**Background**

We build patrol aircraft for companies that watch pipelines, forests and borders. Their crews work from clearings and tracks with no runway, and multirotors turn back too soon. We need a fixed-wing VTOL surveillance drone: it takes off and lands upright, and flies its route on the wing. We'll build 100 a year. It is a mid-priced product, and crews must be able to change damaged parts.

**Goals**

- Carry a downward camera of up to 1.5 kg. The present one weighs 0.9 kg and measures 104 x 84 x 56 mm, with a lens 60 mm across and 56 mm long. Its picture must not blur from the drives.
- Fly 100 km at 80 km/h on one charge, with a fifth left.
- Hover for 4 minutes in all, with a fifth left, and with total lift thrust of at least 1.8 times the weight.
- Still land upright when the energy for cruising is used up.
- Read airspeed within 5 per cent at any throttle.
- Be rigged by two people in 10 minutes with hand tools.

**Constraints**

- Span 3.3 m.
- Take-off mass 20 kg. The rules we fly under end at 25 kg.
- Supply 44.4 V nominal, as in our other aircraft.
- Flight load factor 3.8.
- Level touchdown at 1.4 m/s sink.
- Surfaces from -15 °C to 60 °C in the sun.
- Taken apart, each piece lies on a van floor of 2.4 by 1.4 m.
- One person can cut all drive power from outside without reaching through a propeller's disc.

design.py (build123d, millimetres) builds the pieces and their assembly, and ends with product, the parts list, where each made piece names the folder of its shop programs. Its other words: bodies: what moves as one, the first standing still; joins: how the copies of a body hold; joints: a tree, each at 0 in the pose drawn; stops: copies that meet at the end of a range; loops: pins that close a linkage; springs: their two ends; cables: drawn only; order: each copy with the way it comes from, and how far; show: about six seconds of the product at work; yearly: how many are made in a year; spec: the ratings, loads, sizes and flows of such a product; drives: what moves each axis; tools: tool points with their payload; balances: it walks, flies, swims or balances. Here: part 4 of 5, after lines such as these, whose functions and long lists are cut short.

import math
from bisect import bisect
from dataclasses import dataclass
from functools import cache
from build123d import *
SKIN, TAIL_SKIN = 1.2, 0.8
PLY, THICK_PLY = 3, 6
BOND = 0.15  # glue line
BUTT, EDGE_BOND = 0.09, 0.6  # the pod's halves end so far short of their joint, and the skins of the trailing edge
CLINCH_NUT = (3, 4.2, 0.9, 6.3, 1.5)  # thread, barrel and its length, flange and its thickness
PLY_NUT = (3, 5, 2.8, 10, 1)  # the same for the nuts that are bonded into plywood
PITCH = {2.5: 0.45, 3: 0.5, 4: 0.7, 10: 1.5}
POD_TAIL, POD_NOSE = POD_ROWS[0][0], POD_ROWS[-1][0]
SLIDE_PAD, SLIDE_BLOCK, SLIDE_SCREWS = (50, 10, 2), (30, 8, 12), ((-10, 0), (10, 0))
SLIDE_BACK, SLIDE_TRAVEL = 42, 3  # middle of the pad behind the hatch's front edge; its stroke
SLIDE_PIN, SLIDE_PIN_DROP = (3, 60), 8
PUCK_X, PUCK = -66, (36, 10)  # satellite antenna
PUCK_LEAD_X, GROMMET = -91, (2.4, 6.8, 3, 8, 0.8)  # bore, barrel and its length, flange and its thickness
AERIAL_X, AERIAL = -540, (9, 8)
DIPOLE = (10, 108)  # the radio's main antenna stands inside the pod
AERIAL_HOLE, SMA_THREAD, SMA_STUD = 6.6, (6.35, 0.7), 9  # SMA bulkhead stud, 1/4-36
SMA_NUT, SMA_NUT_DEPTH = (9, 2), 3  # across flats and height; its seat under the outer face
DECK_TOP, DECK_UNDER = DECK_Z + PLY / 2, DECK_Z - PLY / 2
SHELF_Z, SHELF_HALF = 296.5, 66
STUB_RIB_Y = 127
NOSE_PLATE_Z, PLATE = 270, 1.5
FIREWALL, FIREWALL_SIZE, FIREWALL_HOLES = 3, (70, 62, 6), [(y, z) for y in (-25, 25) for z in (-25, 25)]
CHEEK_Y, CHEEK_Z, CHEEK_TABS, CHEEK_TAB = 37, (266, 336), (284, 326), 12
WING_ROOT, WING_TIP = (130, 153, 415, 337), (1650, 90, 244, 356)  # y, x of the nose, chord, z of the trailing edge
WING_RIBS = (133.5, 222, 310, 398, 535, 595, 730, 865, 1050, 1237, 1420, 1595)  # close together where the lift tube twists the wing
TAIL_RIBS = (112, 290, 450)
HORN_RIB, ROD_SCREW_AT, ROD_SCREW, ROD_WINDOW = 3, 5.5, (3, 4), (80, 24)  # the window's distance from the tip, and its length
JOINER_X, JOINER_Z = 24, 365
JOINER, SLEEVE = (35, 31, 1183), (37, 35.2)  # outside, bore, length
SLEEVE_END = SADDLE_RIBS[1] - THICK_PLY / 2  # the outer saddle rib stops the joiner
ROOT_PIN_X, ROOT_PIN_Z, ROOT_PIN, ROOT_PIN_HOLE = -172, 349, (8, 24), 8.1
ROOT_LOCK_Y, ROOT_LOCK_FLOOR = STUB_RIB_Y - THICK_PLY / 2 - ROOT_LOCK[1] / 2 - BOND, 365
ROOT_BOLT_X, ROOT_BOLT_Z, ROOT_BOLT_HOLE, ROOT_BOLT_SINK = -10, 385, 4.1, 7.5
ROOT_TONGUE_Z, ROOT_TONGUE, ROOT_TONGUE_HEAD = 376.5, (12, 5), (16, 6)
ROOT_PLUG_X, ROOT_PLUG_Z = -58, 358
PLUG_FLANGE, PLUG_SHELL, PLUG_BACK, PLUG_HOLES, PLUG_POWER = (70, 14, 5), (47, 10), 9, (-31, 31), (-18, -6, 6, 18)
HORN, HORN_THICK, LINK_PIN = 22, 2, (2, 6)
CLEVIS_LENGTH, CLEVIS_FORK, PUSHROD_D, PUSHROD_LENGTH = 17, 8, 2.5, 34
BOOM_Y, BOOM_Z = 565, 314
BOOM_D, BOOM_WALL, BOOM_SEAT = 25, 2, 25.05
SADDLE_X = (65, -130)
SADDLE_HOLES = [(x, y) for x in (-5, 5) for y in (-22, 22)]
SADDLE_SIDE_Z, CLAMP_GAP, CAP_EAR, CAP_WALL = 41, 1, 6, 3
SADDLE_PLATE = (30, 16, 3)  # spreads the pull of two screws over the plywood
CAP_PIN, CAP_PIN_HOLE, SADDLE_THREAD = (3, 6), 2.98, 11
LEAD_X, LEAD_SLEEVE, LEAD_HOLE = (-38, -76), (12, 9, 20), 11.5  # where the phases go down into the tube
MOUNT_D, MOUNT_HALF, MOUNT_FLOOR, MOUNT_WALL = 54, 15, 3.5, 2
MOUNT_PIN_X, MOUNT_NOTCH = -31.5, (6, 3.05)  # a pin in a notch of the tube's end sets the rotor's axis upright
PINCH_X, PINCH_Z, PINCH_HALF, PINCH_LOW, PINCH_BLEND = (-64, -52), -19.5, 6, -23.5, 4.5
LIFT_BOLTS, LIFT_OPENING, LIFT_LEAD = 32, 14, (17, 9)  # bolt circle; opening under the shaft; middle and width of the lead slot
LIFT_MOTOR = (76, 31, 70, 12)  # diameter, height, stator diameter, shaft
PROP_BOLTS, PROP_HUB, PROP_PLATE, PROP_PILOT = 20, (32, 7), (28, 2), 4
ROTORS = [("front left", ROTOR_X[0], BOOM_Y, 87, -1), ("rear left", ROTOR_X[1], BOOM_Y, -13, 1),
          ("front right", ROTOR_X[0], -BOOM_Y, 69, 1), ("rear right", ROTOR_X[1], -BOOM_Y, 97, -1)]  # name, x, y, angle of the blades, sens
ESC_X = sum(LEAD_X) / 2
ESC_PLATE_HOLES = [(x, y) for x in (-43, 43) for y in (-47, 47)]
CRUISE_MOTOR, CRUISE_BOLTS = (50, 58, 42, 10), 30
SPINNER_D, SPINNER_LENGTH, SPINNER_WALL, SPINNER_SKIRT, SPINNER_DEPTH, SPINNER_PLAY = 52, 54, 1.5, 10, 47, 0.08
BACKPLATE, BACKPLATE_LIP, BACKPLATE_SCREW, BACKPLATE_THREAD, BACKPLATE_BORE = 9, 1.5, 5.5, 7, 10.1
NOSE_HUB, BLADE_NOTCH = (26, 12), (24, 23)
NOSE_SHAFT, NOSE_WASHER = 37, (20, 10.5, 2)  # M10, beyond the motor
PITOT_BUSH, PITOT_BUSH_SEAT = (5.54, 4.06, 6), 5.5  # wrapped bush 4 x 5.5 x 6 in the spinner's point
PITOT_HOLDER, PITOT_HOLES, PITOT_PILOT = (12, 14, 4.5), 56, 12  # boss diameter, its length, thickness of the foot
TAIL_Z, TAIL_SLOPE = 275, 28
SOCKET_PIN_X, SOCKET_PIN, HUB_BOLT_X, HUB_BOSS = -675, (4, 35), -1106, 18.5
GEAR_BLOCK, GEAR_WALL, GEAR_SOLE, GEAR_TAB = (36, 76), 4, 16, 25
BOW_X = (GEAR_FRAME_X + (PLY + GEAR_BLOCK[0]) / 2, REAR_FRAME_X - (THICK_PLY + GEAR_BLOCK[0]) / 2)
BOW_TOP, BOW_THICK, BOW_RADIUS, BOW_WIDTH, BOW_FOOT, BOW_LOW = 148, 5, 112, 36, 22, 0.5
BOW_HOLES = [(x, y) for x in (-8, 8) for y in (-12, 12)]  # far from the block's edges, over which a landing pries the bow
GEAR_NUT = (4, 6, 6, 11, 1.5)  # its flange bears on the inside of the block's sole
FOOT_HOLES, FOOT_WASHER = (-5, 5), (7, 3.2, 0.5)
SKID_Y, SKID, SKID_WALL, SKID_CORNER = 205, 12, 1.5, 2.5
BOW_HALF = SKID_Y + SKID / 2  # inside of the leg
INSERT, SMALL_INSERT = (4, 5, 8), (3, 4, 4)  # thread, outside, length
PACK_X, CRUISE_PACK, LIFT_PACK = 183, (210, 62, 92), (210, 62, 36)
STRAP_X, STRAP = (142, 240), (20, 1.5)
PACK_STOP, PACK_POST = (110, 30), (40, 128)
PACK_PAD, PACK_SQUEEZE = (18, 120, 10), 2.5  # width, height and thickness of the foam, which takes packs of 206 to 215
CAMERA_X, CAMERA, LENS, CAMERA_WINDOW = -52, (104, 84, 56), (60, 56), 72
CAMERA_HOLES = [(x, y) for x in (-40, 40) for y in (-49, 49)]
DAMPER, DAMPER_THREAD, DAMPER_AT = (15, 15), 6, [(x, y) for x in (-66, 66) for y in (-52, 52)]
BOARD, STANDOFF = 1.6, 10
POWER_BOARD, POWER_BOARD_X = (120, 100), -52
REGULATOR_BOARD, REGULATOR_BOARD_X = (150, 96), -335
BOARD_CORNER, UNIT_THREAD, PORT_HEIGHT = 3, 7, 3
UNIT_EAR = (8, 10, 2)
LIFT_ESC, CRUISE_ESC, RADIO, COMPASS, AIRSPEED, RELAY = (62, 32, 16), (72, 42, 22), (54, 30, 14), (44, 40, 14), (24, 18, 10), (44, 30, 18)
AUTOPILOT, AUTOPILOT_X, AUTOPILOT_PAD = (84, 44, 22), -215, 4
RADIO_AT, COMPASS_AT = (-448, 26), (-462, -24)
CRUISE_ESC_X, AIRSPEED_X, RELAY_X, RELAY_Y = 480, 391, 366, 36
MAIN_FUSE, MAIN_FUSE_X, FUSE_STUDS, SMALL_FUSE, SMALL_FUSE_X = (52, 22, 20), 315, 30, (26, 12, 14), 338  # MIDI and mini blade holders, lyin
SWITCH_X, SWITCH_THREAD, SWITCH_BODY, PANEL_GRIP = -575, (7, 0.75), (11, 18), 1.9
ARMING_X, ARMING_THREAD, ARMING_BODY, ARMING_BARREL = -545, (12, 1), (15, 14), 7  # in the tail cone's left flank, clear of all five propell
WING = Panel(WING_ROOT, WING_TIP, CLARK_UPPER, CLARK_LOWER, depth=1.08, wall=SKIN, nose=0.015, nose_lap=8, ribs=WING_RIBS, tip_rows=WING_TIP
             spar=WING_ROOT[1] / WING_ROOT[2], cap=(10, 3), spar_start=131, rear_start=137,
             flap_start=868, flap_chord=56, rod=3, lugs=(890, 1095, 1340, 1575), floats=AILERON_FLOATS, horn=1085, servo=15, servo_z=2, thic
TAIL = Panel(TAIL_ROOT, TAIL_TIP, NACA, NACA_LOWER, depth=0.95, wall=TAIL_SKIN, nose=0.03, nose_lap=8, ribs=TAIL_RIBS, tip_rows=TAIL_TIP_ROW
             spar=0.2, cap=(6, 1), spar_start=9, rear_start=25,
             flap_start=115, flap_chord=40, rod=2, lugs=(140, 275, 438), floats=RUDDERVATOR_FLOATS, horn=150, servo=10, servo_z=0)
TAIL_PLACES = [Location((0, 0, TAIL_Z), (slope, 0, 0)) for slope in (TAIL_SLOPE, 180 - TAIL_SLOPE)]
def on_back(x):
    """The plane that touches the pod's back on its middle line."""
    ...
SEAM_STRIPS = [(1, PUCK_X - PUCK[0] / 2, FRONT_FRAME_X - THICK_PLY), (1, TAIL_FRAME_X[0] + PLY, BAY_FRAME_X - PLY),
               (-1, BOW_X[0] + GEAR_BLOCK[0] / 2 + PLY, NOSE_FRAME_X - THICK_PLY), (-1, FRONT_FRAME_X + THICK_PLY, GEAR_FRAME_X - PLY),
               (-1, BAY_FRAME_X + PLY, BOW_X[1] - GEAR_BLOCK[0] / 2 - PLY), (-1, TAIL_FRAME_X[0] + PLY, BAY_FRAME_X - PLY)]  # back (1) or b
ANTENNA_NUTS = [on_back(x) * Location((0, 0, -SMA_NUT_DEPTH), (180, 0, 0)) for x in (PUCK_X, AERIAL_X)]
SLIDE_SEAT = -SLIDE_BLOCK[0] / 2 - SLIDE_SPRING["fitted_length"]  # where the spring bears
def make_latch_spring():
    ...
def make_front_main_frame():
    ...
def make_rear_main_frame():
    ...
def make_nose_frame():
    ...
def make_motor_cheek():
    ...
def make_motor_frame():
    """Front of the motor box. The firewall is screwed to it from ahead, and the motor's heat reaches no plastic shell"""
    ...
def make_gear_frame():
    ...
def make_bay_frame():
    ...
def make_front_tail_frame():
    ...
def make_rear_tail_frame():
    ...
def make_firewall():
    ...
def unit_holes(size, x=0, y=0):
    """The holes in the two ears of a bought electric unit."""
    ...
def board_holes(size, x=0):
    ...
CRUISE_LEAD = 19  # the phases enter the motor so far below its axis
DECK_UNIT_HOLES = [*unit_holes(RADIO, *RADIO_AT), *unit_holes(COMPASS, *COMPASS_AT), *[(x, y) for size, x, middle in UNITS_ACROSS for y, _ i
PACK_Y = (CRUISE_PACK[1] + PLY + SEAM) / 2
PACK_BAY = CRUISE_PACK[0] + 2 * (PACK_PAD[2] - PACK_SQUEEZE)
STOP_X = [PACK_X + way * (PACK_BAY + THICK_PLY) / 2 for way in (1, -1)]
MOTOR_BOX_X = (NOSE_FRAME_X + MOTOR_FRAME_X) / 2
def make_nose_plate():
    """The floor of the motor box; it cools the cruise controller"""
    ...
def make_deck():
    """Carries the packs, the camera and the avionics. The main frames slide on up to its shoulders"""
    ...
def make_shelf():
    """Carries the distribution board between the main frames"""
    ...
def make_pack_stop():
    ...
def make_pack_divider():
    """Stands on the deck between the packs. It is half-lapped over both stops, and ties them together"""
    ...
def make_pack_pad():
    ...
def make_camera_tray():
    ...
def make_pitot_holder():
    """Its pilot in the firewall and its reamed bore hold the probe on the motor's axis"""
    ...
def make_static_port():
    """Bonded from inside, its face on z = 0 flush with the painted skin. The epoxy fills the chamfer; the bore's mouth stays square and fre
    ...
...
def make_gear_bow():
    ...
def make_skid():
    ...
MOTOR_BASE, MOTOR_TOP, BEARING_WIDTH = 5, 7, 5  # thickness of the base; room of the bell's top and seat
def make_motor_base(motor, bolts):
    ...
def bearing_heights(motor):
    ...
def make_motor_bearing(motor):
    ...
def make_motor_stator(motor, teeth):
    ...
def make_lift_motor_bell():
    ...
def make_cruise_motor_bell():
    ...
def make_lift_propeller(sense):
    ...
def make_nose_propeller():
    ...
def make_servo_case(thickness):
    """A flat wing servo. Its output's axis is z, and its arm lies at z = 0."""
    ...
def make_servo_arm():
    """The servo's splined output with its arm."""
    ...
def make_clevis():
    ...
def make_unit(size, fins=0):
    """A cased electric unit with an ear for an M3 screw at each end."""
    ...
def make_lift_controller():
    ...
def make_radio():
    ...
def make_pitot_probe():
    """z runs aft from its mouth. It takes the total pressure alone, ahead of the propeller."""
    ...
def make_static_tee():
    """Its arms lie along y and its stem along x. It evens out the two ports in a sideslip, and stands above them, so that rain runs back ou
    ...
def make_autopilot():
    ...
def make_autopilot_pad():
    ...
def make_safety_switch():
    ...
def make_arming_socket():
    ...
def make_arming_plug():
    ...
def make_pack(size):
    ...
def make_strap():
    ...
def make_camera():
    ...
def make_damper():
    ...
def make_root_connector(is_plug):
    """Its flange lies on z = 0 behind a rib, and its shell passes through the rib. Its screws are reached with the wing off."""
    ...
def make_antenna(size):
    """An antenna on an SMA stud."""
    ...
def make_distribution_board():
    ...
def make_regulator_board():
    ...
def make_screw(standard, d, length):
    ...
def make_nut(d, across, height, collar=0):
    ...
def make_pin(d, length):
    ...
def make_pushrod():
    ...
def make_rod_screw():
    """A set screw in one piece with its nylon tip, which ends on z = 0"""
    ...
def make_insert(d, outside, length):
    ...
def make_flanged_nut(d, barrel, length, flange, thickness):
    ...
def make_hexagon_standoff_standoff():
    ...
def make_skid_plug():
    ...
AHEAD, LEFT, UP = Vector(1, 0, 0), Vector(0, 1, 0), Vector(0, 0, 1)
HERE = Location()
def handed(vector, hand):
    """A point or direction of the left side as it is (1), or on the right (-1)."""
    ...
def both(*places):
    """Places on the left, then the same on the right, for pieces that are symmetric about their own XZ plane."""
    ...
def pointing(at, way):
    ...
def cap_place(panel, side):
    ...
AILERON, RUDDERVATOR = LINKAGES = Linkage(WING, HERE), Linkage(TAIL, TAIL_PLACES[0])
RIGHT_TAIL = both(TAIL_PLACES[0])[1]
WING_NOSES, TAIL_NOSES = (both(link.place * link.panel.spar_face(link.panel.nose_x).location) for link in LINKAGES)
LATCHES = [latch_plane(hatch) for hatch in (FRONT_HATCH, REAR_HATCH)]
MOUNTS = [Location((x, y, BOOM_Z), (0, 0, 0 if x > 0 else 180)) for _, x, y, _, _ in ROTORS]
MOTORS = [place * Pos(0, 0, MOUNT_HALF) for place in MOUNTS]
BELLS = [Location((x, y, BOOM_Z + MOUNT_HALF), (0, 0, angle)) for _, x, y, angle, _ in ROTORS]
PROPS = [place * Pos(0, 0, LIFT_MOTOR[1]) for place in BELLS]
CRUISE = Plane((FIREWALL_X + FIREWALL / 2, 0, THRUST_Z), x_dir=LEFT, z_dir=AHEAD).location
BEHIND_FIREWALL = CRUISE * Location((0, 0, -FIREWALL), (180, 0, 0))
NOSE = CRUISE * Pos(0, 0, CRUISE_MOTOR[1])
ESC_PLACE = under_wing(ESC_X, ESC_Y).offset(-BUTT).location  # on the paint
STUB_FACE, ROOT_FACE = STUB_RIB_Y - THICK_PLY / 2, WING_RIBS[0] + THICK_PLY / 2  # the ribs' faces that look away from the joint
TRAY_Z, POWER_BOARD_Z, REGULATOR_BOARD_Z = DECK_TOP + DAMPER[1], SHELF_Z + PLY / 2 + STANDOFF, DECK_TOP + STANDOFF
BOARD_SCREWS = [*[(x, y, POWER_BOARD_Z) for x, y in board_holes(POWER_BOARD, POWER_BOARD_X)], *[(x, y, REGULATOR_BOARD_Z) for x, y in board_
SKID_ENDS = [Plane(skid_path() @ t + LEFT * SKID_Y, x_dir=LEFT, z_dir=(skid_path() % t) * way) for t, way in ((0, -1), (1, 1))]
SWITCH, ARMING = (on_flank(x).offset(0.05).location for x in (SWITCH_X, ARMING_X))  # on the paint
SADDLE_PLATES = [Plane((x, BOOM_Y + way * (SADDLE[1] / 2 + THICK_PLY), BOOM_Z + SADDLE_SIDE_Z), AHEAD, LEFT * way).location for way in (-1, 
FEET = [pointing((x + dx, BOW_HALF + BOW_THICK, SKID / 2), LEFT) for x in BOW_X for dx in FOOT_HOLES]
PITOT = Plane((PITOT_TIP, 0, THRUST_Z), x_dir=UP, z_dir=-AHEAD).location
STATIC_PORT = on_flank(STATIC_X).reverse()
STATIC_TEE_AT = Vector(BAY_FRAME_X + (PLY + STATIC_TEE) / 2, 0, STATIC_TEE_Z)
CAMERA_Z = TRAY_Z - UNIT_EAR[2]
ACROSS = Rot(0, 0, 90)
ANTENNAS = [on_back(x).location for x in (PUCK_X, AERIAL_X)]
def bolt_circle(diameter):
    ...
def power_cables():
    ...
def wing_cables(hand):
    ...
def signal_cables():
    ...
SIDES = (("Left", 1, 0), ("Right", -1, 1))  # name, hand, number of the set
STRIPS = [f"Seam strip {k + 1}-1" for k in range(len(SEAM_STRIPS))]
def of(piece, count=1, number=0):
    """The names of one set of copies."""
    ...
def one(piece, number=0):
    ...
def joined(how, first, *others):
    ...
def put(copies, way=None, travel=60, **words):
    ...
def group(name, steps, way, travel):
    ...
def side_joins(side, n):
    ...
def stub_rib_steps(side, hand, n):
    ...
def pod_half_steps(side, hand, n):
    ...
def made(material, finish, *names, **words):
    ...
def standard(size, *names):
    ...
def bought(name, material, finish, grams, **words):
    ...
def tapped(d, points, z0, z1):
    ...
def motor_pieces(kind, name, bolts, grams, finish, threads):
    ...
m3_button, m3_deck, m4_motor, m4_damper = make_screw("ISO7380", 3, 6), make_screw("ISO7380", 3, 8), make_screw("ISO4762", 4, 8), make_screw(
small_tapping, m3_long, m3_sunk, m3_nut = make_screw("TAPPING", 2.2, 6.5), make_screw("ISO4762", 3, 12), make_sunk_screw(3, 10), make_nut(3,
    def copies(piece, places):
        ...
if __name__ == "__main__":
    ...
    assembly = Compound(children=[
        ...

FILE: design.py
        *copies(make_latch_spring(), [latch * pointing((SLIDE_SEAT, 0, -SLIDE_PIN_DROP), AHEAD) for latch in LATCHES]),  # Latch spring
        HERE * make_deck(),  # Deck-1
        HERE * make_shelf(),  # Shelf-1
        HERE * make_firewall(),  # Firewall-1
        *copies(m3_long, [CRUISE * Pos(y, z) for y, z in FIREWALL_HOLES]),  # Firewall screw
        *copies(make_flanged_nut(*PLY_NUT), [BEHIND_FIREWALL * Pos(y, z, THICK_PLY) for y, z in FIREWALL_HOLES]),  # Firewall nut
        HERE * make_motor_frame(),  # Motor frame-1
        *copies(make_motor_cheek(), both(Pos(MOTOR_BOX_X, CHEEK_Y, 0))),  # Motor cheek
        HERE * make_nose_plate(),  # Nose plate-1
        HERE * make_nose_frame(),  # Nose frame-1
        HERE * make_gear_frame(),  # Gear frame-1
        HERE * make_front_main_frame(),  # Front main frame-1
        HERE * make_rear_main_frame(),  # Rear main frame-1
        HERE * make_bay_frame(),  # Bay frame-1
        HERE * make_front_tail_frame(),  # Front tail frame-1
        HERE * make_rear_tail_frame(),  # Rear tail frame-1
        *copies(make_stub_rib(), both(Pos(0, STUB_RIB_Y, 0))),  # Stub rib
        *copies(make_pack_stop(), [Pos(x, 0, DECK_TOP) for x in STOP_X]),  # Pack stop
        Pos(PACK_X, 0, DECK_TOP) * make_pack_divider(),  # Pack divider-1
        *copies(make_pack_pad(), both(*[Plane((PACK_X + way * PACK_BAY / 2, (PACK_POST[0] - PACK_PAD[0]) / 2, DECK_TOP + PACK_PAD[1] / 2 + 1), LEFT, AHEAD * -way) for way in (1, -1)])),  # Pack pad
        pointing((JOINER_X, -WING_ROOT[0], JOINER_Z), LEFT) * make_tube(*SLEEVE, 2 * WING_ROOT[0]),  # Centre sleeve-1
        pointing((JOINER_X, -JOINER[2] / 2, JOINER_Z), LEFT) * make_tube(*JOINER),  # Wing joiner-1

        *copies(make_gear_block(), [Pos(x, 0, BOW_TOP) for x in BOW_X]),  # Gear block
        *copies(make_flanged_nut(*GEAR_NUT), [Pos(x + dx, y, BOW_TOP + GEAR_SOLE) for x in BOW_X for dx, y in BOW_HOLES]),  # Gear insert
        *copies(make_gear_bow(), [Pos(x, 0, 0) for x in BOW_X]),  # Gear bow
        *copies(make_screw("ISO4762", 4, 25), [pointing((x + dx, y, BOW_TOP - BOW_THICK), -UP) for x in BOW_X for dx, y in BOW_HOLES]),  # Bow screw
        *copies(make_skid(), both(Pos(0, SKID_Y, 0))),  # Skid
        *copies(make_skid_plug(), both(*SKID_ENDS)),  # Skid plug
        *copies(make_tube(*FOOT_WASHER), both(*FEET)),  # Skid washer
        *copies(make_screw("ISO7380", 3, 25), both(*[place * Pos(0, 0, FOOT_WASHER[2]) for place in FEET])),  # Skid screw
        *copies(m3_nut, both(*[pointing((x + dx, BOW_HALF - SKID, SKID / 2), -LEFT) for x in BOW_X for dx in FOOT_HOLES])),  # Skid nut

        HERE * make_left_upper_wing_skin(),  # Left upper wing skin-1
        HERE * make_left_lower_wing_skin(),  # Left lower wing skin-1
        HERE * make_right_upper_wing_skin(),  # Right upper wing skin-1
        HERE * make_right_lower_wing_skin(),  # Right lower wing skin-1
        WING_NOSES[0] * make_left_nose_spar(),  # Left nose spar-1
        WING_NOSES[1] * make_right_nose_spar(),  # Right nose spar-1
        WING_NOSES[0] * make_left_nose_strip(),  # Left nose strip-1
        WING_NOSES[1] * make_right_nose_strip(),  # Right nose strip-1
        HERE * make_left_wing_tip(),  # Left wing tip-1
        HERE * make_right_wing_tip(),  # Right wing tip-1
        *copies(make_wing_rib(1), both(Pos(0, WING_RIBS[0], 0))),  # Wing rib 1
        *copies(make_wing_rib(2), both(Pos(0, WING_RIBS[1], 0))),  # Wing rib 2
        *copies(make_wing_rib(3), both(Pos(0, WING_RIBS[2], 0))),  # Wing rib 3
        *copies(make_wing_rib(4), both(Pos(0, WING_RIBS[3], 0))),  # Wing rib 4
        *copies(make_wing_rib(5), both(Pos(0, WING_RIBS[4], 0))),  # Wing rib 5
        *copies(make_wing_rib(6), both(Pos(0, WING_RIBS[5], 0))),  # Wing rib 6
        *copies(make_wing_rib(7), both(Pos(0, WING_RIBS[6], 0))),  # Wing rib 7
        *copies(make_wing_rib(8), both(Pos(0, WING_RIBS[7], 0))),  # Wing rib 8
        *copies(make_wing_rib(9), both(Pos(0, WING_RIBS[8], 0))),  # Wing rib 9
        *copies(make_wing_rib(10), both(Pos(0, WING_RIBS[9], 0))),  # Wing rib 10
        *copies(make_wing_rib(11), both(Pos(0, WING_RIBS[10], 0))),  # Wing rib 11
        *copies(make_wing_rib(12), both(Pos(0, WING_RIBS[11], 0))),  # Wing rib 12
        *copies(make_wing_web(), both(WING.spar_plane(WING.spar_x))),  # Wing web
        *copies(make_spar_cap(WING), both(cap_place(WING, 1), cap_place(WING, -1))),  # Wing spar cap
        *copies(make_wing_rear_spar(), both(WING.spar_plane(WING.rear_spar_x))),  # Wing rear spar
        *copies(make_tube(*SLEEVE, SLEEVE_END - WING.start), both(pointing((JOINER_X, WING.start, JOINER_Z), LEFT))),  # Wing sleeve
        *copies(make_pin(*ROOT_PIN), both(pointing((ROOT_PIN_X, STUB_RIB_Y - ROOT_PIN[1] / 2, ROOT_PIN_Z), LEFT))),  # Root pin
        *copies(make_root_tongue(), [Location((ROOT_BOLT_X, hand * ROOT_LOCK_Y, ROOT_TONGUE_Z), (0, 0, 180 * n)) for _, hand, n in SIDES]),  # Root tongue
        HERE * make_left_root_lock(),  # Left root lock-1
        HERE * make_right_root_lock(),  # Right root lock-1
        *copies(make_insert(*INSERT), both(pointing((ROOT_BOLT_X, ROOT_LOCK_Y, ROOT_LOCK_FLOOR), -UP))),  # Root insert
        *copies(make_screw("ISO4762", 4, 20), both(Pos(ROOT_BOLT_X, ROOT_LOCK_Y, ROOT_BOLT_Z))),  # Root bolt
        *copies(make_root_connector(False), both(Plane((ROOT_PLUG_X, STUB_FACE, ROOT_PLUG_Z), AHEAD, -LEFT))),  # Root socket
        *copies(make_root_connector(True), both(Plane((ROOT_PLUG_X, ROOT_FACE, ROOT_PLUG_Z), AHEAD, LEFT))),  # Root plug
        *copies(m3_sunk, both(*[pointing((ROOT_PLUG_X + x, STUB_FACE + THICK_PLY, ROOT_PLUG_Z), LEFT) for x in PLUG_HOLES])),  # Socket screw
        *copies(m3_sunk, both(*[pointing((ROOT_PLUG_X + x, ROOT_FACE - THICK_PLY, ROOT_PLUG_Z), -LEFT) for x in PLUG_HOLES])),  # Plug screw

        Location((POD_TAIL, 0, TAIL_Z), (0, 90, 0)) * make_tail_socket(),  # Tail socket-1
        Pos(SOCKET_PIN_X, 0, TAIL_Z - SOCKET_PIN[1] / 2) * make_pin(*SOCKET_PIN),  # Socket pin-1
        Pos(0, 0, TAIL_Z) * make_tail_tube(),  # Tail tube-1
        HERE * make_tail_hub(),  # Tail hub-1
        HERE * make_lower_fin(),  # Lower fin-1
        Pos(HUB_BOLT_X, 0, TAIL_Z + HUB_BOSS) * make_screw("ISO4762", 4, 45),  # Hub bolt-1
        pointing((HUB_BOLT_X, 0, TAIL_Z - HUB_BOSS), -UP) * make_nut(4, 7, 3.2, 5),  # Hub nut-1
        TAIL_PLACES[0] * make_left_upper_tail_skin(),  # Left upper tail skin-1
        TAIL_PLACES[0] * make_left_lower_tail_skin(),  # Left lower tail skin-1
        RIGHT_TAIL * make_right_upper_tail_skin(),  # Right upper tail skin-1
        RIGHT_TAIL * make_right_lower_tail_skin(),  # Right lower tail skin-1
        *copies(make_tail_nose_spar(), TAIL_NOSES),  # Tail nose spar
        *copies(make_tail_nose_strip(), TAIL_NOSES),  # Tail nose strip
        *copies(make_tail_tip(), TAIL_PLACES),  # Tail tip
        *copies(make_tail_rib(1), both(TAIL_PLACES[0] * Pos(0, TAIL_RIBS[0], 0))),  # Tail rib 1
        *copies(make_tail_rib(2), both(TAIL_PLACES[0] * Pos(0, TAIL_RIBS[1], 0))),  # Tail rib 2
        *copies(make_tail_rib(3), both(TAIL_PLACES[0] * Pos(0, TAIL_RIBS[2], 0))),  # Tail rib 3
        *copies(make_tail_web(), both(TAIL_PLACES[0] * TAIL.spar_plane(TAIL.spar_x).location)),  # Tail web
        *copies(make_spar_cap(TAIL), both(*[TAIL_PLACES[0] * cap_place(TAIL, side) for side in (1, -1)])),  # Tail spar cap
        *copies(make_tail_rear_spar(), both(TAIL_PLACES[0] * TAIL.spar_plane(TAIL.rear_spar_x).location)),  # Tail rear spar

        HERE * make_left_inner_aileron(),  # Left inner aileron-1
        HERE * make_left_outer_aileron(),  # Left outer aileron-1
        HERE * make_right_inner_aileron(),  # Right inner aileron-1
        HERE * make_right_outer_aileron(),  # Right outer aileron-1
        TAIL_PLACES[0] * make_left_ruddervator(),  # Left ruddervator-1
        RIGHT_TAIL * make_right_ruddervator(),  # Right ruddervator-1
        *copies(make_aileron_lug(), both(*AILERON.lugs)),  # Aileron lug
        *copies(make_ruddervator_lug(), both(*RUDDERVATOR.lugs)),  # Ruddervator lug
        *copies(make_pin(WING.rod, AILERON.rod_length), both(AILERON.rod)),  # Aileron rod
        *copies(make_pin(TAIL.rod, RUDDERVATOR.rod_length), both(RUDDERVATOR.rod)),  # Ruddervator rod
        *copies(make_rod_screw(), [place for link in LINKAGES for place in both(link.rod_screw)]),  # Rod screw
        HERE * make_left_wing_servo_frame(),  # Left wing servo frame-1
        HERE * make_right_wing_servo_frame(),  # Right wing servo frame-1
        TAIL_PLACES[0] * make_left_tail_servo_frame(),  # Left tail servo frame-1
        RIGHT_TAIL * make_right_tail_servo_frame(),  # Right tail servo frame-1
        HERE * make_left_wing_servo_cover(),  # Left wing servo cover-1
        HERE * make_right_wing_servo_cover(),  # Right wing servo cover-1
        TAIL_PLACES[0] * make_left_tail_servo_cover(),  # Left tail servo cover-1
        RIGHT_TAIL * make_right_tail_servo_cover(),  # Right tail servo cover-1
        *copies(make_servo_case(WING.servo), both(AILERON.servo)),  # Wing servo
        *copies(make_servo_case(TAIL.servo), both(RUDDERVATOR.servo)),  # Tail servo
        *copies(make_servo_arm(), both(AILERON.arm)),  # Wing servo arm
        *copies(make_servo_arm(), both(RUDDERVATOR.arm)),  # Tail servo arm
        *copies(make_pushrod(), [place for link in LINKAGES for place in both(link.pushrod)]),  # Pushrod
        *copies(make_clevis(), [place for link in LINKAGES for place in both(*link.clevises)]),  # Clevis
        *copies(make_nut(PUSHROD_D, 5, 2), [place for link in LINKAGES for place in both(*link.lock_nuts)]),  # Pushrod nut
        *copies(make_pin(*LINK_PIN), [place for link in LINKAGES for place in both(*link.pins)]),  # Clevis pin
        *copies(small_tapping, [place for link in LINKAGES for place in both(*link.servo_screws)]),  # Servo screw
        *copies(small_tapping, [place for link in LINKAGES for place in both(*link.cover_screws)]),  # Cover screw

        *copies(make_controller_frame(), both(ESC_PLACE * Pos(0, 0, BUTT + SKIN + BOND))),  # Controller frame
        *copies(make_controller_plate(), both(ESC_PLACE)),  # Controller plate
        *copies(make_flanged_nut(*PLY_NUT), both(*[ESC_PLACE * Pos(x, y, BUTT + SKIN + BOND + THICK_PLY) for x, y in ESC_PLATE_HOLES])),  # Frame nut
        *copies(make_screw("ISO7380", 3, 10), both(*[ESC_PLACE * pointing((x, y, -PLATE), -UP) for x, y in ESC_PLATE_HOLES])),  # Plate screw
        *copies(make_lift_controller(), both(*[ESC_PLACE * Location((x - ESC_X, 0, 0), (0, 0, 90)) for x in LEAD_X])),  # Lift controller
        *copies(m3_button, both(*[ESC_PLACE * pointing((x, y, -PLATE), -UP) for x, y in ESC_HOLES])),  # Controller screw
        *copies(make_saddle(), both(*[Pos(x, BOOM_Y, BOOM_Z) for x in SADDLE_X])),  # Saddle
        *copies(make_saddle_plate(), both(*SADDLE_PLATES)),  # Saddle plate
        *copies(make_screw("ISO7380", 4, 16), both(*[place * Pos(x, 0, SADDLE_PLATE[2]) for place in SADDLE_PLATES for x, _ in SADDLE_HOLES[::2]])),  # Rib screw
        *copies(make_saddle_cap(), both(*[Pos(x, BOOM_Y, BOOM_Z) for x in SADDLE_X])),  # Saddle cap
        *copies(make_pin(*CAP_PIN), both(*[Pos(x, BOOM_Y, BOOM_Z - BOOM_D / 2 - CAP_WALL) for x in SADDLE_X])),  # Cap pin
        *copies(make_screw("ISO4762", 4, 16), both(*[pointing((x + dx, BOOM_Y + y, BOOM_Z - CLAMP_GAP / 2 - CAP_EAR), -UP) for x in SADDLE_X for dx, y in SADDLE_HOLES])),  # Cap screw
        *copies(make_lift_tube(), both(Pos(0, BOOM_Y, BOOM_Z))),  # Lift tube
        *copies(make_tube(*LEAD_SLEEVE), [*both(*[Pos(x, BOOM_Y, BOOM_Z + BOOM_D / 2 - 3.5) for x in LEAD_X]), CRUISE * pointing((0, -CRUISE_LEAD, 0), -UP)]),  # Lead sleeve
        *copies(make_motor_mount(), MOUNTS),  # Motor mount
        *copies(make_pin(*CAP_PIN), [place * Pos(MOUNT_PIN_X, 0, -MOUNT_HALF) for place in MOUNTS]),  # Mount pin
        *copies(m3_long, [place * pointing((x, PINCH_HALF, PINCH_Z), LEFT) for place in MOUNTS for x in PINCH_X]),  # Pinch screw
        *copies(make_motor_base(LIFT_MOTOR, LIFT_BOLTS), MOTORS),  # Lift motor base
        *copies(make_motor_stator(LIFT_MOTOR, 36), MOTORS),  # Lift motor stator
        *copies(make_motor_bearing(LIFT_MOTOR), [place * Pos(0, 0, z) for place in MOTORS for z in bearing_heights(LIFT_MOTOR)]),  # Lift motor bearing
        *copies(make_lift_motor_bell(), BELLS),  # Lift motor bell
        *copies(m4_motor, [place * bolt * pointing((0, 0, -MOUNT_FLOOR), -UP) for place in MOTORS for bolt in bolt_circle(LIFT_BOLTS)]),  # Lift motor screw
        *copies(make_lift_propeller(1), [place for place, rotor in zip(PROPS, ROTORS) if rotor[4] > 0]),  # Anticlockwise propeller
        *copies(make_lift_propeller(-1), [place for place, rotor in zip(PROPS, ROTORS) if rotor[4] < 0]),  # Clockwise propeller
        *copies(make_propeller_plate(), [place * Pos(0, 0, PROP_HUB[1]) for place in PROPS]),  # Propeller plate
        *copies(make_screw("ISO7380", 3, 14), [place * bolt * Pos(0, 0, PROP_HUB[1] + PROP_PLATE[1]) for place in PROPS for bolt in bolt_circle(PROP_BOLTS)]),  # Propeller screw

        CRUISE * make_motor_base(CRUISE_MOTOR, CRUISE_BOLTS),  # Cruise motor base-1
        CRUISE * make_motor_stator(CRUISE_MOTOR, 12),  # Cruise motor stator-1
        *copies(make_motor_bearing(CRUISE_MOTOR), [CRUISE * Pos(0, 0, z) for z in bearing_heights(CRUISE_MOTOR)]),  # Cruise motor bearing
        CRUISE * make_cruise_motor_bell(),  # Cruise motor bell-1
        *copies(m4_motor, [BEHIND_FIREWALL * bolt for bolt in bolt_circle(CRUISE_BOLTS)]),  # Cruise motor screw
        NOSE * make_spinner_backplate(),  # Spinner backplate-1
        NOSE * Pos(0, 0, BACKPLATE) * make_nose_propeller(),  # Nose propeller-1

        NOSE * Pos(0, 0, BACKPLATE + NOSE_HUB[1]) * make_tube(*NOSE_WASHER),  # Propeller washer-1
        NOSE * Pos(0, 0, BACKPLATE + NOSE_HUB[1] + NOSE_WASHER[2]) * make_nut(10, 16, 8.4, 11.4),  # Propeller nut-1
        NOSE * Pos(0, 0, BACKPLATE_LIP) * make_spinner(),  # Spinner-1
        NOSE * pointing((0, 0, BACKPLATE_LIP + SPINNER_LENGTH), -UP) * make_tube(*PITOT_BUSH),  # Spinner bush-1
        *copies(m3_button, [NOSE * pointing((0, way * SPINNER_D / 2, BACKPLATE_SCREW), LEFT * way) for way in (1, -1)]),  # Spinner screw
        BEHIND_FIREWALL * make_pitot_holder(),  # Pitot holder-1
        *copies(make_screw("ISO4762", 3, 8), [BEHIND_FIREWALL * Pos(way * PITOT_HOLES / 2, 0, PITOT_HOLDER[2]) for way in (1, -1)]),  # Holder screw
        PITOT * make_pitot_probe(),  # Pitot probe-1
        *copies(make_static_port(), both(STATIC_PORT)),  # Static port
        Pos(STATIC_TEE_AT) * make_static_tee(),  # Static tee-1
        Pos(CRUISE_ESC_X, 0, NOSE_PLATE_Z + PLATE / 2) * make_unit(CRUISE_ESC, 9),  # Cruise controller-1
        *copies(make_flanged_nut(*CLINCH_NUT), [pointing((x, y, NOSE_PLATE_Z - PLATE / 2), -UP) for x, y in unit_holes(CRUISE_ESC, CRUISE_ESC_X)]),  # Nose plate nut
        *copies(m3_button, [Pos(x, y, NOSE_PLATE_Z + PLATE / 2 + UNIT_EAR[2]) for x, y in unit_holes(CRUISE_ESC, CRUISE_ESC_X)]),  # Cruise controller screw

        *copies(make_pack(CRUISE_PACK), both(Pos(PACK_X, PACK_Y, DECK_TOP))),  # Cruise pack
        *copies(make_pack(LIFT_PACK), both(Pos(PACK_X, PACK_Y, DECK_TOP + CRUISE_PACK[2]))),  # Lift pack
        *copies(make_strap(), [Pos(x, 0, 0) for x in STRAP_X]),  # Pack strap
        Pos(MAIN_FUSE_X, RELAY_Y, DECK_TOP) * ACROSS * make_unit(MAIN_FUSE),  # Cruise fuse-1
        Pos(MAIN_FUSE_X, -RELAY_Y, DECK_TOP) * ACROSS * make_unit(MAIN_FUSE),  # Lift fuse-1
        Pos(SMALL_FUSE_X, 0, DECK_TOP) * ACROSS * make_unit(SMALL_FUSE),  # Avionics fuse-1
        *copies(make_unit(RELAY), both(Pos(RELAY_X, RELAY_Y, DECK_TOP) * ACROSS)),  # Power relay
        ARMING * make_arming_socket(),  # Arming socket-1
        ARMING * make_nut(ARMING_THREAD[0], 15, 2.5),  # Arming nut-1
        ARMING * Pos(0, 0, ARMING_BARREL) * make_arming_plug(),  # Arming plug-1
        SWITCH * make_safety_switch(),  # Safety switch-1
        SWITCH * make_nut(SWITCH_THREAD[0], 10, 2),  # Switch nut-1
        Pos(POWER_BOARD_X, 0, POWER_BOARD_Z) * make_distribution_board(),  # Distribution board-1
        Pos(REGULATOR_BOARD_X, 0, REGULATOR_BOARD_Z) * make_regulator_board(),  # Regulator board-1
        *copies(make_hexagon_standoff_standoff(), [Pos(x, y, z - STANDOFF) for x, y, z in BOARD_SCREWS]),  # Standoff
        *copies(m3_button, [Pos(x, y, z + BOARD) for x, y, z in BOARD_SCREWS]),  # Board screw
        *copies(m3_deck, [pointing((x, y, SHELF_Z - PLY / 2), -UP) for x, y in board_holes(POWER_BOARD, POWER_BOARD_X)]),  # Shelf screw
        *copies(m3_deck, [pointing((x, y, DECK_UNDER), -UP) for x, y in board_holes(REGULATOR_BOARD, REGULATOR_BOARD_X)]),  # Deck screw
        *copies(make_flanged_nut(*PLY_NUT), [pointing((x, y, DECK_UNDER), -UP) for x, y in DECK_UNIT_HOLES]),  # Deck nut
        *copies(m3_button, [Pos(x, y, DECK_TOP + UNIT_EAR[2]) for x, y in DECK_UNIT_HOLES]),  # Unit screw
        Pos(AUTOPILOT_X, 0, DECK_TOP) * make_autopilot_pad(),  # Autopilot pad-1
        Pos(AUTOPILOT_X, 0, DECK_TOP + AUTOPILOT_PAD) * make_autopilot(),  # Autopilot-1
        Pos(*RADIO_AT, DECK_TOP) * make_radio(),  # Radio-1
        Pos(*RADIO_AT, DECK_TOP + RADIO[2]) * make_antenna(DIPOLE),  # Main antenna-1
        Pos(*COMPASS_AT, DECK_TOP) * make_unit(COMPASS),  # Satellite receiver-1
        Pos(AIRSPEED_X, 0, DECK_TOP) * ACROSS * make_unit(AIRSPEED),  # Airspeed sensor-1
        ANTENNAS[0] * make_antenna(PUCK),  # Satellite antenna-1
        ANTENNAS[1] * make_antenna(AERIAL),  # Radio antenna-1
        *copies(make_nut(SMA_THREAD[0], *SMA_NUT), ANTENNA_NUTS),  # Antenna nut
        on_back(PUCK_LEAD_X).location * make_flanged_nut(*GROMMET),  # Lead grommet-1
        *copies(make_damper(), [Pos(CAMERA_X + x, y, DECK_TOP) for x, y in DAMPER_AT]),  # Damper
        *copies(m4_damper, [pointing((CAMERA_X + x, y, DECK_UNDER), -UP) for x, y in DAMPER_AT]),  # Damper screw
        Pos(CAMERA_X, 0, TRAY_Z) * make_camera_tray(),  # Camera tray-1
        *copies(make_screw("ISO7380", 4, 6), [Pos(CAMERA_X + x, y, TRAY_Z + PLATE) for x, y in DAMPER_AT]),  # Tray screw
        *copies(make_flanged_nut(*CLINCH_NUT), [Pos(CAMERA_X + x, y, TRAY_Z + PLATE) for x, y in CAMERA_HOLES]),  # Tray nut
        Pos(CAMERA_X, 0, CAMERA_Z) * make_camera(),  # Camera-1
        *copies(m3_button, [pointing((CAMERA_X + x, y, CAMERA_Z), -UP) for x, y in CAMERA_HOLES]),  # Camera screw
    ])

PAINT, CARBON = "#85888d paint", "#1b1b1d plastic"
LIFT_MOTOR_NAME = "brushless outrunner motor 7015, 135 KV, 44.4 V 50 A"
CRUISE_MOTOR_NAME = "brushless outrunner motor 4242, 190 KV, 44.4 V 60 A, hollow M10 shaft"
WING_SERVO, TAIL_SERVO = "digital wing servo 30 x 15 x 31, metal gears, 7.4 V, 2 N m", "digital wing servo 30 x 10 x 31, metal gears, 7.4 V, 1.5 N m"
SMA, BARREL, SOCKET_BARREL = ({"d": d, "pitch": pitch, "from": [0, 0, 0]} for d, pitch in (SMA_THREAD, SWITCH_THREAD, ARMING_THREAD))
PLUG_THREADS = tapped(3, [(x, 0) for x in PLUG_HOLES], 0, PLUG_FLANGE[2])
SURFACES = [(f"{side.lower()} {name}", linkage, word, hand, n, n + 2 * k, travel, torque, [f"{side} {piece}-1" for piece in pieces])
            for k, (name, linkage, word, travel, torque, pieces) in enumerate((("aileron", AILERON, "Wing", 20, (1, 2), ("inner aileron", "outer aileron")),
                                                                               ("ruddervator", RUDDERVATOR, "Tail", 25, (0.8, 1.5), ("ruddervator",))))
            for side, hand, n in SIDES]


def pair(*names):
    return [f"{side} {name}" for name in names for side in ("Left", "Right")]


def rotors_at(turns):
    return {f"{name} rotor": sense * 360 * turns for name, *_, sense in ROTORS}


def stick(roll, pitch, yaw):
    """Deflections for stick travels of -1 to 1; positive is trailing edge up."""
    return {"left aileron servo": -20 * roll, "right aileron servo": 20 * roll, "left ruddervator servo": 25 * (pitch + yaw), "right ruddervator servo": 25 * (pitch - yaw)}


product = {
    "name": "Fixed-wing VTOL surveillance drone, 3.3 m span",
    "yearly": 100,
    "pieces": {
        **made("ABS", PAINT, *pair("pod half")),
        **made("plywood", PAINT, *pair("upper wing skin", "lower wing skin", "upper tail skin", "lower tail skin")),
        **made("spruce", PAINT, *pair("nose strip"), "Tail nose strip"),
        **made("spruce", "spruce", *pair("nose spar"), "Tail nose spar"),
        **made("PA12", PAINT, "Nose cowl", "Front hatch", "Rear hatch", "Belly cover", "Tail hub", "Lower fin", "Tail tip",
               *pair("wing tip", "inner aileron", "outer aileron", "ruddervator", "wing servo cover", "tail servo cover")),
        **made("PA12", "grey plastic", "Front hatch rim", "Rear hatch rim", "Belly rim", "Gear block", "Aileron lug", "Ruddervator lug", "Pitot holder", *pair("wing servo frame", "tail servo frame")),
        **made("PA12", "grey plastic", *[f"Seam strip {k + 1}" for k in range(len(SEAM_STRIPS))]),
        **made("PA12", "black plastic", "Latch slide", "Latch pad", *pair("root lock")),
        **made("plywood", "plywood", "Deck", "Shelf", "Nose frame", "Gear frame", "Front main frame", "Rear main frame", "Bay frame", "Front tail frame", "Rear tail frame", "Stub rib",
               "Motor frame", "Motor cheek", "Pack stop", "Pack divider", "Wing web", "Wing rear spar", "Tail web", "Tail rear spar", "Controller frame",
               *[f"Wing rib {k + 1}" for k in range(len(WING_RIBS))], *[f"Tail rib {k + 1}" for k in range(len(TAIL_RIBS))]),
        **made("aluminium 6061-T6", "aluminium", "Firewall", "Nose plate", "Camera tray", "Controller plate", "Tail socket", "Spinner backplate", "Root tongue", "Saddle plate"),
        **made("aluminium 6061-T6", "polished aluminium", "Spinner"),
        **made("aluminium 6061-T6", "red anodised", "Motor mount"),
        **made("aluminium 6061-T6", "grey anodised", "Static port"),
        **made("aluminium 6061-T6", "black anodised", "Saddle", "Saddle cap", "Propeller plate", "Skid"),
        **made("aluminium 7075-T6", "black anodised", "Gear bow"),
        **made("stainless steel 304", "stainless steel", "Latch spring"),
        **made("foam", "black foam", "Autopilot pad", "Pack pad"),
        **made("FR4", "green", "Distribution board", "Regulator board"),
        **motor_pieces("Lift", LIFT_MOTOR_NAME, LIFT_BOLTS, (52, 210, 120, 6), "black anodised",
                       tapped(3, [p.position for p in bolt_circle(PROP_BOLTS)], LIFT_MOTOR[1], LIFT_MOTOR[1] - MOTOR_TOP + 1)),
        **motor_pieces("Cruise", CRUISE_MOTOR_NAME, CRUISE_BOLTS, (45, 255, 170, 5), "aluminium",
                       [{"male": True, "d": CRUISE_MOTOR[3], "pitch": PITCH[CRUISE_MOTOR[3]], "from": [0, 0, CRUISE_MOTOR[1] + NOSE_SHAFT / 2], "to": [0, 0, CRUISE_MOTOR[1] + NOSE_SHAFT]}]),
        "Anticlockwise propeller": bought("carbon propeller 24 x 8, anticlockwise", "carbon fibre", CARBON, 75),
        "Clockwise propeller": bought("carbon propeller 24 x 8, clockwise", "carbon fibre", CARBON, 75),
        "Nose propeller": bought("carbon propeller 18 x 10", "carbon fibre", CARBON, 60),
        "Wing servo": bought(WING_SERVO, "aluminium", "black anodised", 38),
        "Wing servo arm": bought(WING_SERVO, "aluminium", "black anodised", 3),
        "Tail servo": bought(TAIL_SERVO, "aluminium", "black anodised", 27),
        "Tail servo arm": bought(TAIL_SERVO, "aluminium", "black anodised", 3),
        "Clevis": bought("clevis M2.5 for a 2 mm pin", "aluminium", "black anodised", 1,
                         threads=[{"male": False, "d": PUSHROD_D, "pitch": PITCH[PUSHROD_D], "from": [CLEVIS_LENGTH, 0, 0], "to": [CLEVIS_FORK, 0, 0]}]),
        "Wing joiner": bought("carbon tube 35 x 31, cut to length", "carbon fibre", CARBON, 378),
        "Lift tube": bought("roll-wrapped carbon tube 25 x 21, ground, cut to length and drilled by its maker", "carbon fibre", CARBON, 250),
        "Tail tube": bought("roll-wrapped carbon tube 30 x 27, ground, cut to length and drilled by its maker", "carbon fibre", CARBON, 109),
        "Centre sleeve": bought("glass fibre joiner sleeve 37 x 35.2, 260 long", "glass fibre laminate", "#c9cfa0 plastic", 50),
        "Wing sleeve": bought("glass fibre joiner sleeve 37 x 35.2, 460 long", "glass fibre laminate", "#c9cfa0 plastic", 88),
        "Wing spar cap": bought("pultruded carbon strip 10 x 3, cut to length", "carbon fibre", CARBON, 68),
        "Tail spar cap": bought("pultruded carbon strip 6 x 1, cut to length", "carbon fibre", CARBON, 4.3),
        "Aileron rod": bought("ground carbon rod 3 mm h8, cut to length", "carbon fibre", CARBON, 8),
        "Ruddervator rod": bought("ground carbon rod 2 mm h8, cut to length", "carbon fibre", CARBON, 1.7),
        "Rod screw": bought("set screw with nylon tip M3 x 4, socket 1.5", "steel", "blackened steel", 0.11,
                            threads=[{"male": True, "d": ROD_SCREW[0], "pitch": PITCH[3], "from": [0, 0, ROD_SCREW[0] / 4], "to": [0, 0, ROD_SCREW[1]]}]),
        "Lift controller": bought("brushless speed controller 12S 60 A with input capacitors", "aluminium", "black anodised", 70, threads=tapped(3, ESC_THREADS, 0, UNIT_THREAD)),
        "Cruise controller": bought("brushless speed controller 12S 100 A with input capacitors", "aluminium", "black anodised", 115),
        "Radio": bought("video, data and control radio 2.4 GHz, two antennas, 5 V 5 W", "aluminium", "blue anodised", 45,
                        threads=[{"male": False, **SMA, "from": [0, 0, RADIO[2]], "to": [0, 0, RADIO[2] - SMA_STUD - 1]}]),
        "Satellite receiver": bought("GNSS receiver with compass, 5 V", "aluminium", "black anodised", 35),
        "Airspeed sensor": bought("differential pressure airspeed sensor, 5 V", "aluminium", "black anodised", 8),
        "Lift fuse": bought("MIDI fuse 58 V 200 A in a covered holder", "PA6-GF30", "black plastic", 35),
        "Cruise fuse": bought("MIDI fuse 58 V 70 A in a covered holder", "PA6-GF30", "black plastic", 35),
        "Avionics fuse": bought("mini blade fuse 58 V 5 A in a covered holder", "PA6-GF30", "black plastic", 6),
        "Root socket": bought("blind-mate panel socket, 4 power contacts 60 A and 5 signal contacts, two M3 brass inserts", "PA6-GF30", "black plastic", 22, threads=PLUG_THREADS),
        "Root plug": bought("blind-mate panel plug, 4 power contacts 60 A and 5 signal contacts, two M3 brass inserts", "PA6-GF30", "black plastic", 24, threads=PLUG_THREADS),
        "Pushrod": bought("threaded rod M2.5 x 34, stainless", "stainless steel", "stainless steel", 1.1,
                          threads=[{"male": True, "d": PUSHROD_D, "pitch": PITCH[PUSHROD_D], "from": [0, 0, 0], "to": [0, 0, -PUSHROD_LENGTH]}]),
        "Power relay": bought("solid-state power relay 60 V 200 A, normally off, with soft start and current and voltage sensor", "aluminium", "black anodised", 55),
        "Arming socket": bought("round panel socket, 4 poles 60 V 3 A, barrel M12 x 1", "brass", "nickel", 9, threads=[{"male": True, **SOCKET_BARREL, "to": [0, 0, ARMING_BARREL]}]),
        "Arming nut": bought("panel nut M12 x 1", "brass", "nickel", 1.7, threads=[{"male": False, **SOCKET_BARREL, "to": [0, 0, 2.5]}]),
        "Arming plug": bought("arming plug with two loops, 60 V 3 A", "PA6-GF30", "red plastic", 6),
        "Autopilot": bought("VTOL autopilot with three IMUs and barometer, 5 V", "aluminium", "orange anodised", 75),
        "Satellite antenna": bought("GNSS patch antenna 36 mm with a side lead, on a 1/4-36 stud", "ABS and brass", "black plastic", 22, threads=[{"male": True, **SMA, "to": [0, 0, -SMA_STUD]}]),
        "Radio antenna": bought("stub antenna on an SMA bulkhead stud", "ABS and brass", "black plastic", 4, threads=[{"male": True, **SMA, "to": [0, 0, -SMA_STUD]}]),
        "Main antenna": bought("dipole antenna 2.4 GHz, 10 x 108, SMA", "ABS and brass", "black plastic", 9, threads=[{"male": True, **SMA, "to": [0, 0, -SMA_STUD]}]),
        "Antenna nut": bought("SMA panel nut 1/4-36", "brass", "brass", 0.6, threads=[{"male": False, **SMA, "to": [0, 0, 2]}]),
        "Safety switch": bought("autopilot safety push button, barrel M7 x 0.75, 24 V 0.5 A", "PA6-GF30", "red plastic", 4, threads=[{"male": True, **BARREL, "to": [0, 0, 3]}]),
        "Switch nut": bought("panel nut M7 x 0.75", "brass", "nickel", 0.7, threads=[{"male": False, **BARREL, "to": [0, 0, 2]}]),
        "Pitot probe": bought("pitot probe 4 x 160", "stainless steel", "blackened steel", 11),
        "Static tee": bought("barbed tee for hose of 2.5 mm bore, nylon", "PA6", "white plastic", 0.4),
        "Cruise pack": bought("lithium polymer pack 6S 22.2 V 25 Ah with protection and thermistor", "lithium polymer", "blue plastic", 2550),
        "Lift pack": bought("lithium polymer pack 6S 22.2 V 7 Ah 30 C with protection and thermistor", "lithium polymer", "dark grey plastic", 1000),
        "Pack strap": bought("hook and loop battery strap 20 x 700", "fabric", "red fabric", 14, flexible=True),
        "Camera": bought("day and thermal surveillance camera, 12 V 10 W", "aluminium", "black anodised", 900),
        "Damper": bought("silicone gel isolator 15 x 15 M4, 4 N/mm, two tapped holes", "silicone", "black rubber", 6,
                         threads=[*tapped(4, [(0, 0)], 0, DAMPER_THREAD), *tapped(4, [(0, 0)], DAMPER[1], DAMPER[1] - DAMPER_THREAD)]),
        "Standoff": bought("hexagon standoff M3 x 10, female-female, 5.5 across flats, brass", "brass", "brass", 1.76,
                           threads=[*tapped(3, [(0, 0)], 0, STANDOFF / 2), *tapped(3, [(0, 0)], STANDOFF, STANDOFF / 2)]),
        "Gear insert": bought("bond-in flanged threaded collar M4", "stainless steel", "stainless steel", 1.7, threads=tapped(4, [(0, 0)], -GEAR_NUT[2], GEAR_NUT[4])),
        **dict.fromkeys(("Deck nut", "Frame nut", "Firewall nut", "Cowl nut"),
                        bought("bond-in flanged threaded collar M3", "stainless steel", "stainless steel", 0.8, threads=tapped(3, [(0, 0)], -PLY_NUT[2], PLY_NUT[4]))),
        "Lead grommet": bought("split grommet for a 6.6 mm hole", "rubber", "black rubber", 0.2),
        "Spinner bush": bought("wrapped bush 4 x 5.5 x 6, PTFE on steel", "steel", "steel", 0.5),
        "Lead sleeve": bought("silicone grommet sleeve 12 x 9 x 20", "silicone", "black rubber", 1.1),
        "Skid plug": bought("ribbed end plug for square tube 12 x 12 x 1.5", "LDPE", "black plastic", 1),
        **standard("ISO7380 M3x6", "Controller screw", "Cruise controller screw", "Spinner screw", "Board screw", "Camera screw", "Unit screw", "Belly screw"),
        **standard("ISO7380 M3x10", "Plate screw"), **standard("CLINCH M3", "Nose plate nut", "Tray nut"), **standard("INSERT M3x4", "Belly insert"),
        **standard("ISO7380 M3x8", "Shelf screw", "Deck screw", "Cowl screw"), **standard("ISO7380 M3x14", "Propeller screw"), **standard("ISO7380 M3x25", "Skid screw"),
        **standard("ISO7380 M4x6", "Tray screw"), **standard("ISO7380 M4x8", "Damper screw"), **standard("ISO7380 M4x16", "Rib screw"),
        **standard("ISO4762 M3x8", "Holder screw"), **standard("ISO4762 M3x12", "Pinch screw", "Firewall screw"), **standard("ISO4762 M4x8", "Lift motor screw", "Cruise motor screw"),
        **standard("ISO4762 M4x25", "Bow screw"), **standard("ISO4762 M4x16", "Cap screw"), **standard("ISO4762 M4x45", "Hub bolt"), **standard("ISO4762 M4x20", "Root bolt"),
        **standard("TAPPING 2.2x6.5", "Servo screw", "Cover screw", "Pad screw"), **standard("ISO10642 M3x10", "Socket screw", "Plug screw"),
        **standard("ISO4032 M2.5", "Pushrod nut"), **standard("ISO10511 M3", "Skid nut"), **standard("ISO10511 M4", "Hub nut"), **standard("ISO7040 M10", "Propeller nut"),
        **standard("ISO7089 M10", "Propeller washer"), **standard("ISO7089 M3", "Skid washer"), **standard("INSERT M4x8", "Root insert"),
        **standard("ISO2338 2x6", "Clevis pin"), **standard("ISO2338 3x6", "Cap pin", "Mount pin"), **standard("ISO2338 3x60", "Latch pin"),
        **standard("ISO2338 4x35", "Socket pin"), **standard("ISO2338 8x24", "Root pin"), "Hatch peg": {"bought": "ISO2338 3x14", "finish": "blackened steel"},
    },
    "bodies": {
        "frame": ["Deck-1"],
        **{f"{name} rotor": [one("Lift motor bell", k), one("Anticlockwise propeller" if sense > 0 else "Clockwise propeller", k // 2), one("Propeller plate", k), *of("Propeller screw", 4, k)]
           for k, (name, *_, sense) in enumerate(ROTORS)},
        "nose propeller": ["Cruise motor bell-1", "Spinner backplate-1", "Nose propeller-1", "Propeller washer-1", "Propeller nut-1", "Spinner-1", "Spinner bush-1", *of("Spinner screw", 2)],
        **{body: members for name, _, word, _, n, link, _, _, pieces in SURFACES for body, members in (
            (name, [*pieces, one(name.split()[1].title() + " rod", n), one("Rod screw", link)]),
            (f"{name} servo", [one(f"{word} servo arm", n)]),
            (f"{name} pushrod", [one("Pushrod", link), *of("Pushrod nut", 2, link), *of("Clevis", 2, link), *of("Clevis pin", 2, link)]))},
        **{name: [one("Latch slide", n), one("Latch pad", n), *of("Pad screw", 2, n)] for n, name in enumerate(("front latch", "rear latch"))},
    },
    # Every machine screw that has no nylon-insert nut goes in with removable threadlocker, which is not listed as a join
    "joins": [
        ["Left pod half-1", "Right pod half-1", "glue"],
        *joined("glue", "Deck-1", "Nose frame-1", "Gear frame-1", "Front main frame-1", "Rear main frame-1", "Bay frame-1", *of("Pack stop", 2), *of("Gear block", 2), "Autopilot pad-1"),
        ["Gear block-1", "Gear frame-1", "glue"], ["Gear block-2", "Rear main frame-1", "glue"], ["Autopilot pad-1", "Autopilot-1", "glue"],
        *joined("glue", "Shelf-1", "Front main frame-1", "Rear main frame-1"), *joined("glue", "Nose plate-1", "Nose frame-1", "Motor frame-1"),
        *joined("glue", "Motor frame-1", *of("Firewall nut", 4)), *joined("glue", "Tail hub-1", "Tail tube-1", "Lower fin-1"),
        *joined("glue", "Pack divider-1", "Deck-1", *of("Pack stop", 2)), *[[one("Pack pad", k), one("Pack stop", k % 2), "glue"] for k in range(4)],
        *joined("glue", "Tail socket-1", "Front tail frame-1", "Rear tail frame-1", "Tail tube-1", "Socket pin-1"), ["Pitot holder-1", "Pitot probe-1", "glue"],
        ["Bay frame-1", "Static tee-1", "glue"],
        *[join for n, name in enumerate(("Front", "Rear")) for join in (
            [f"{name} hatch rim-1", one("Latch pin", n), "glue"], [f"{name} hatch-1", one("Hatch peg", n), "glue"],
            [f"{name} hatch-1", f"{name} hatch rim-1", "rests"],  # its tongue and the latch pad hold it down, and it lifts off when the pad is drawn back
            *joined("glue", one("Gear block", n), *of("Gear insert", 4, n)), ["Belly rim-1", one("Belly insert", n), "press"])],  # knurled, and melted in
        ["Arming plug-1", "Arming socket-1", "press"],  # held by its sprung contacts and pulled by hand
        *joined("glue", "Deck-1", *of("Deck nut", len(DECK_UNIT_HOLES)), *of("Cowl nut", 2)), ["Lead grommet-1", "Left pod half-1", "glue"],
        *joined("press", "Nose plate-1", *of("Nose plate nut", 2)), *joined("press", "Camera tray-1", *of("Tray nut", 4)),
        ["Spinner-1", "Spinner bush-1", "press"], ["Firewall-1", "Lead sleeve-5", "press"],
        *[[one(pin, k), one(seat, k), "press"] for pin, seat in (("Cap pin", "Saddle cap"), ("Mount pin", "Motor mount")) for k in range(4)],
        *[join for side, _, n in SIDES for join in side_joins(side, n)],
    ],
    "joints": [
        *[{"name": f"{name} rotor", "type": "hinge", "on": "frame", "moves": f"{name} rotor", "at": [x, y, BOOM_Z + MOUNT_HALF], "axis": UP} for name, x, y, _, _ in ROTORS],
        {"name": "nose propeller", "type": "hinge", "on": "frame", "moves": "nose propeller", "at": CRUISE.position, "axis": AHEAD},
        *[{"name": body, "type": "hinge", "on": on, "moves": body, "at": handed(at, hand), "axis": handed(linkage.plane.y_dir, hand) * hand, "range": [-travel, travel]}
          for name, linkage, _, hand, _, _, travel, _, _ in SURFACES
          for body, on, at in ((f"{name} servo", "frame", linkage.servo.position), (name, "frame", linkage.hinge), (f"{name} pushrod", f"{name} servo", linkage.clevises[1].position))],
        *[{"name": name, "type": "slide", "on": "frame", "moves": name, "at": latch.from_local_coords((0, 0, -SLIDE_PIN_DROP)), "axis": -latch.x_dir, "range": [0, SLIDE_TRAVEL]}
          for name, latch in zip(("front latch", "rear latch"), LATCHES)],
    ],
    "stops": [{"joint": f"{name.lower()} latch", "at": at, "between": [one("Latch slide", n), f"{name} hatch rim-1"]} for n, name in enumerate(("Front", "Rear")) for at in (0, SLIDE_TRAVEL)],
    "loops": [{"between": [f"{name} pushrod", name], "at": handed(linkage.clevises[0].position, hand), "axis": handed(linkage.plane.y_dir, hand)} for name, linkage, _, hand, *_ in SURFACES],
    "springs": [{"copy": one("Latch spring", n), "from": ["frame", latch.from_local_coords((SLIDE_SEAT, 0, -SLIDE_PIN_DROP))],
                 "to": [name, latch.from_local_coords((-SLIDE_BLOCK[0] / 2, 0, -SLIDE_PIN_DROP))]} for n, (name, latch) in enumerate(zip(("front latch", "rear latch"), LATCHES))],
    # A lift rotor gives 55 N in hover with the full payload, at 1.55 N m and 4200 rpm. Full throttle on fresh packs is 110 N, 3.1 N m, 5900 rpm and 45 A;
    # for the nose propeller it is 2.7 N m, 8500 rpm and 53 A. All propellers are driven by the friction of their clamped hubs.
    "drives": [
        *[{"joint": f"{name} rotor", "by": [one("Lift motor stator", k), one("Lift motor bell", k)], "rated": 1.75, "peak": 3.1, "speed": 35400} for k, (name, *_) in enumerate(ROTORS)],
        {"joint": "nose propeller", "by": ["Cruise motor stator-1", "Cruise motor bell-1"], "rated": 0.8, "peak": 2.7, "speed": 51000},
        *[{"joint": f"{name} servo", "by": [one(f"{word} servo", n), one(f"{word} servo arm", n)], "rated": torque[0], "peak": torque[1], "speed": 400}
          for name, _, word, _, n, _, _, torque, _ in SURFACES],
    ],
    "tools": [{"on": "Camera tray-1", "at": [CAMERA_X, 0, TRAY_Z], "payload_kg": 1.5}],
    "balances": True,  # it flies; on the ground it stands on its skids
    # Rails and what they feed:
    # - Lift, 44.4 V from the two 7 Ah packs in series, 72 A in hover and 180 A at full throttle: 8 AWG through the 200 A fuse and the right relay to the distribution board;
    #   from there a 12 AWG pair (45 A peak) through the root connector to each lift controller, and three 14 AWG phases down the lift tube to its motor.
    # - Cruise, 44.4 V from the two 25 Ah packs in series, 14 A in cruise and 53 A at full throttle: 12 AWG through the 70 A fuse and the left relay to the cruise controller,
    #   and three phases to its motor.
    # - Avionics, 44.4 V, 3 A peak, by two feeds that meet behind diodes on the regulator board: from the cruise packs ahead of their fuse and relay, through the 5 A blade fuse,
    #   and from the lift rail, through a 5 A fuse on the distribution board. Six converters, each with its own fuse, give 5 V 2 A (autopilot, and through it radio,
    #   satellite receiver with compass, and airspeed sensor), 12 V 1 A (camera) and four times 7.4 V 3 A (one for each servo, at stall).
    # - Signals go from the autopilot through the regulator board: a five-core loom to each root connector (two throttles, aileron servo), and a three-core lead through the tail
    #   tube to each tail servo. Cruise controller, airspeed sensor, safety switch and the current and voltage sensors of both relays have their own ports on the autopilot.
    #   The camera's video goes to the radio by a lead of its own.
    # - Stop: each relay conducts only while its loop through the arming plug is closed. Pulling the plug, outside on the tail cone, cuts all five drives and leaves
    #   the avionics alive; the safety switch beside it and the radio's stop command hold the throttles off.
    # The leads end in keyed plugs, with bullet plugs in the motor mounts, at the controllers and on the distribution board's tails and a plug behind each servo,
    # and are tied to the frames with a loop to spare.
    "cables": [*power_cables(), *wing_cables(1), *wing_cables(-1), *signal_cables()],
    "order": [
        put("Deck-1"), put("Front main frame-1", AHEAD, 400),
        put(of("Damper", 4), UP, 220), put(of("Damper screw", 4), -UP),
        *group("camera tray", [put("Camera tray-1"), put(of("Tray nut", 4), UP)], UP, 260), put(of("Tray screw", 4), UP, 220),
        *group("shelf", [put("Shelf-1"), put(of("Standoff", 4), UP), put(of("Shelf screw", 4), -UP), put("Distribution board-1", UP), put(of("Board screw", 4), UP)], -AHEAD, 600),
        put("Rear main frame-1", -AHEAD, 400), put("Bay frame-1", -AHEAD), put("Static tee-1", AHEAD), put("Gear frame-1", -UP), put(of("Deck nut", len(DECK_UNIT_HOLES)), -UP),
        *group("pack bay", [put("Pack divider-1"), put(of("Pack stop", 2), -UP), put(of("Pack pad", 2), LEFT), put(of("Pack pad", 2, 1), -LEFT)], UP, 220),
        put(of("Pack strap", 2), in_place="threaded"),  # their ends lie open until the packs are in
        *[step for n in (0, 1) for step in group(f"gear block {n + 1}", [put(one("Gear block", n)), put(of("Gear insert", 4, n), UP)], -UP, 80)],
        put([*of("Standoff", 4, 1), "Radio-1", "Satellite receiver-1", "Airspeed sensor-1", *of("Power relay", 2), "Lift fuse-1", "Cruise fuse-1", "Avionics fuse-1", "Autopilot pad-1"], UP, 220),
        put(of("Unit screw", len(DECK_UNIT_HOLES)), UP, 220), put("Main antenna-1", UP, 220),
        put(of("Deck screw", 4), -UP), put(["Regulator board-1", "Autopilot-1"], UP, 220), put(of("Board screw", 4, 1), UP, 220),
        *group("motor box", [put("Nose plate-1"), put(of("Nose plate nut", 2), -UP), put("Nose frame-1", -AHEAD), put(of("Motor cheek", 2), AHEAD, 150),
                             *group("motor frame", [put("Motor frame-1"), put(of("Firewall nut", 4), -AHEAD)], AHEAD, 60)], AHEAD, 60),
        put(of("Cowl nut", 2), path=[UP * 20, AHEAD * 150]),
        *stub_rib_steps(*SIDES[0]), put("Centre sleeve-1", LEFT, 300), *pod_half_steps(*SIDES[0]),
        *[step for n in (0, 1) for step in group(f"back strip {n + 1}", [put(STRIPS[n]), put(one("Antenna nut", n), Plane(ANTENNA_NUTS[n]).z_dir)], -LEFT, 260)],
        put(STRIPS[2:], -LEFT, 260),
        *[step for fitting, nut, place in (("Safety switch-1", "Switch nut-1", SWITCH), ("Arming socket-1", "Arming nut-1", ARMING))
          for step in (put(fitting, -Plane(place).z_dir, 180), put(nut, Plane(place).z_dir))],
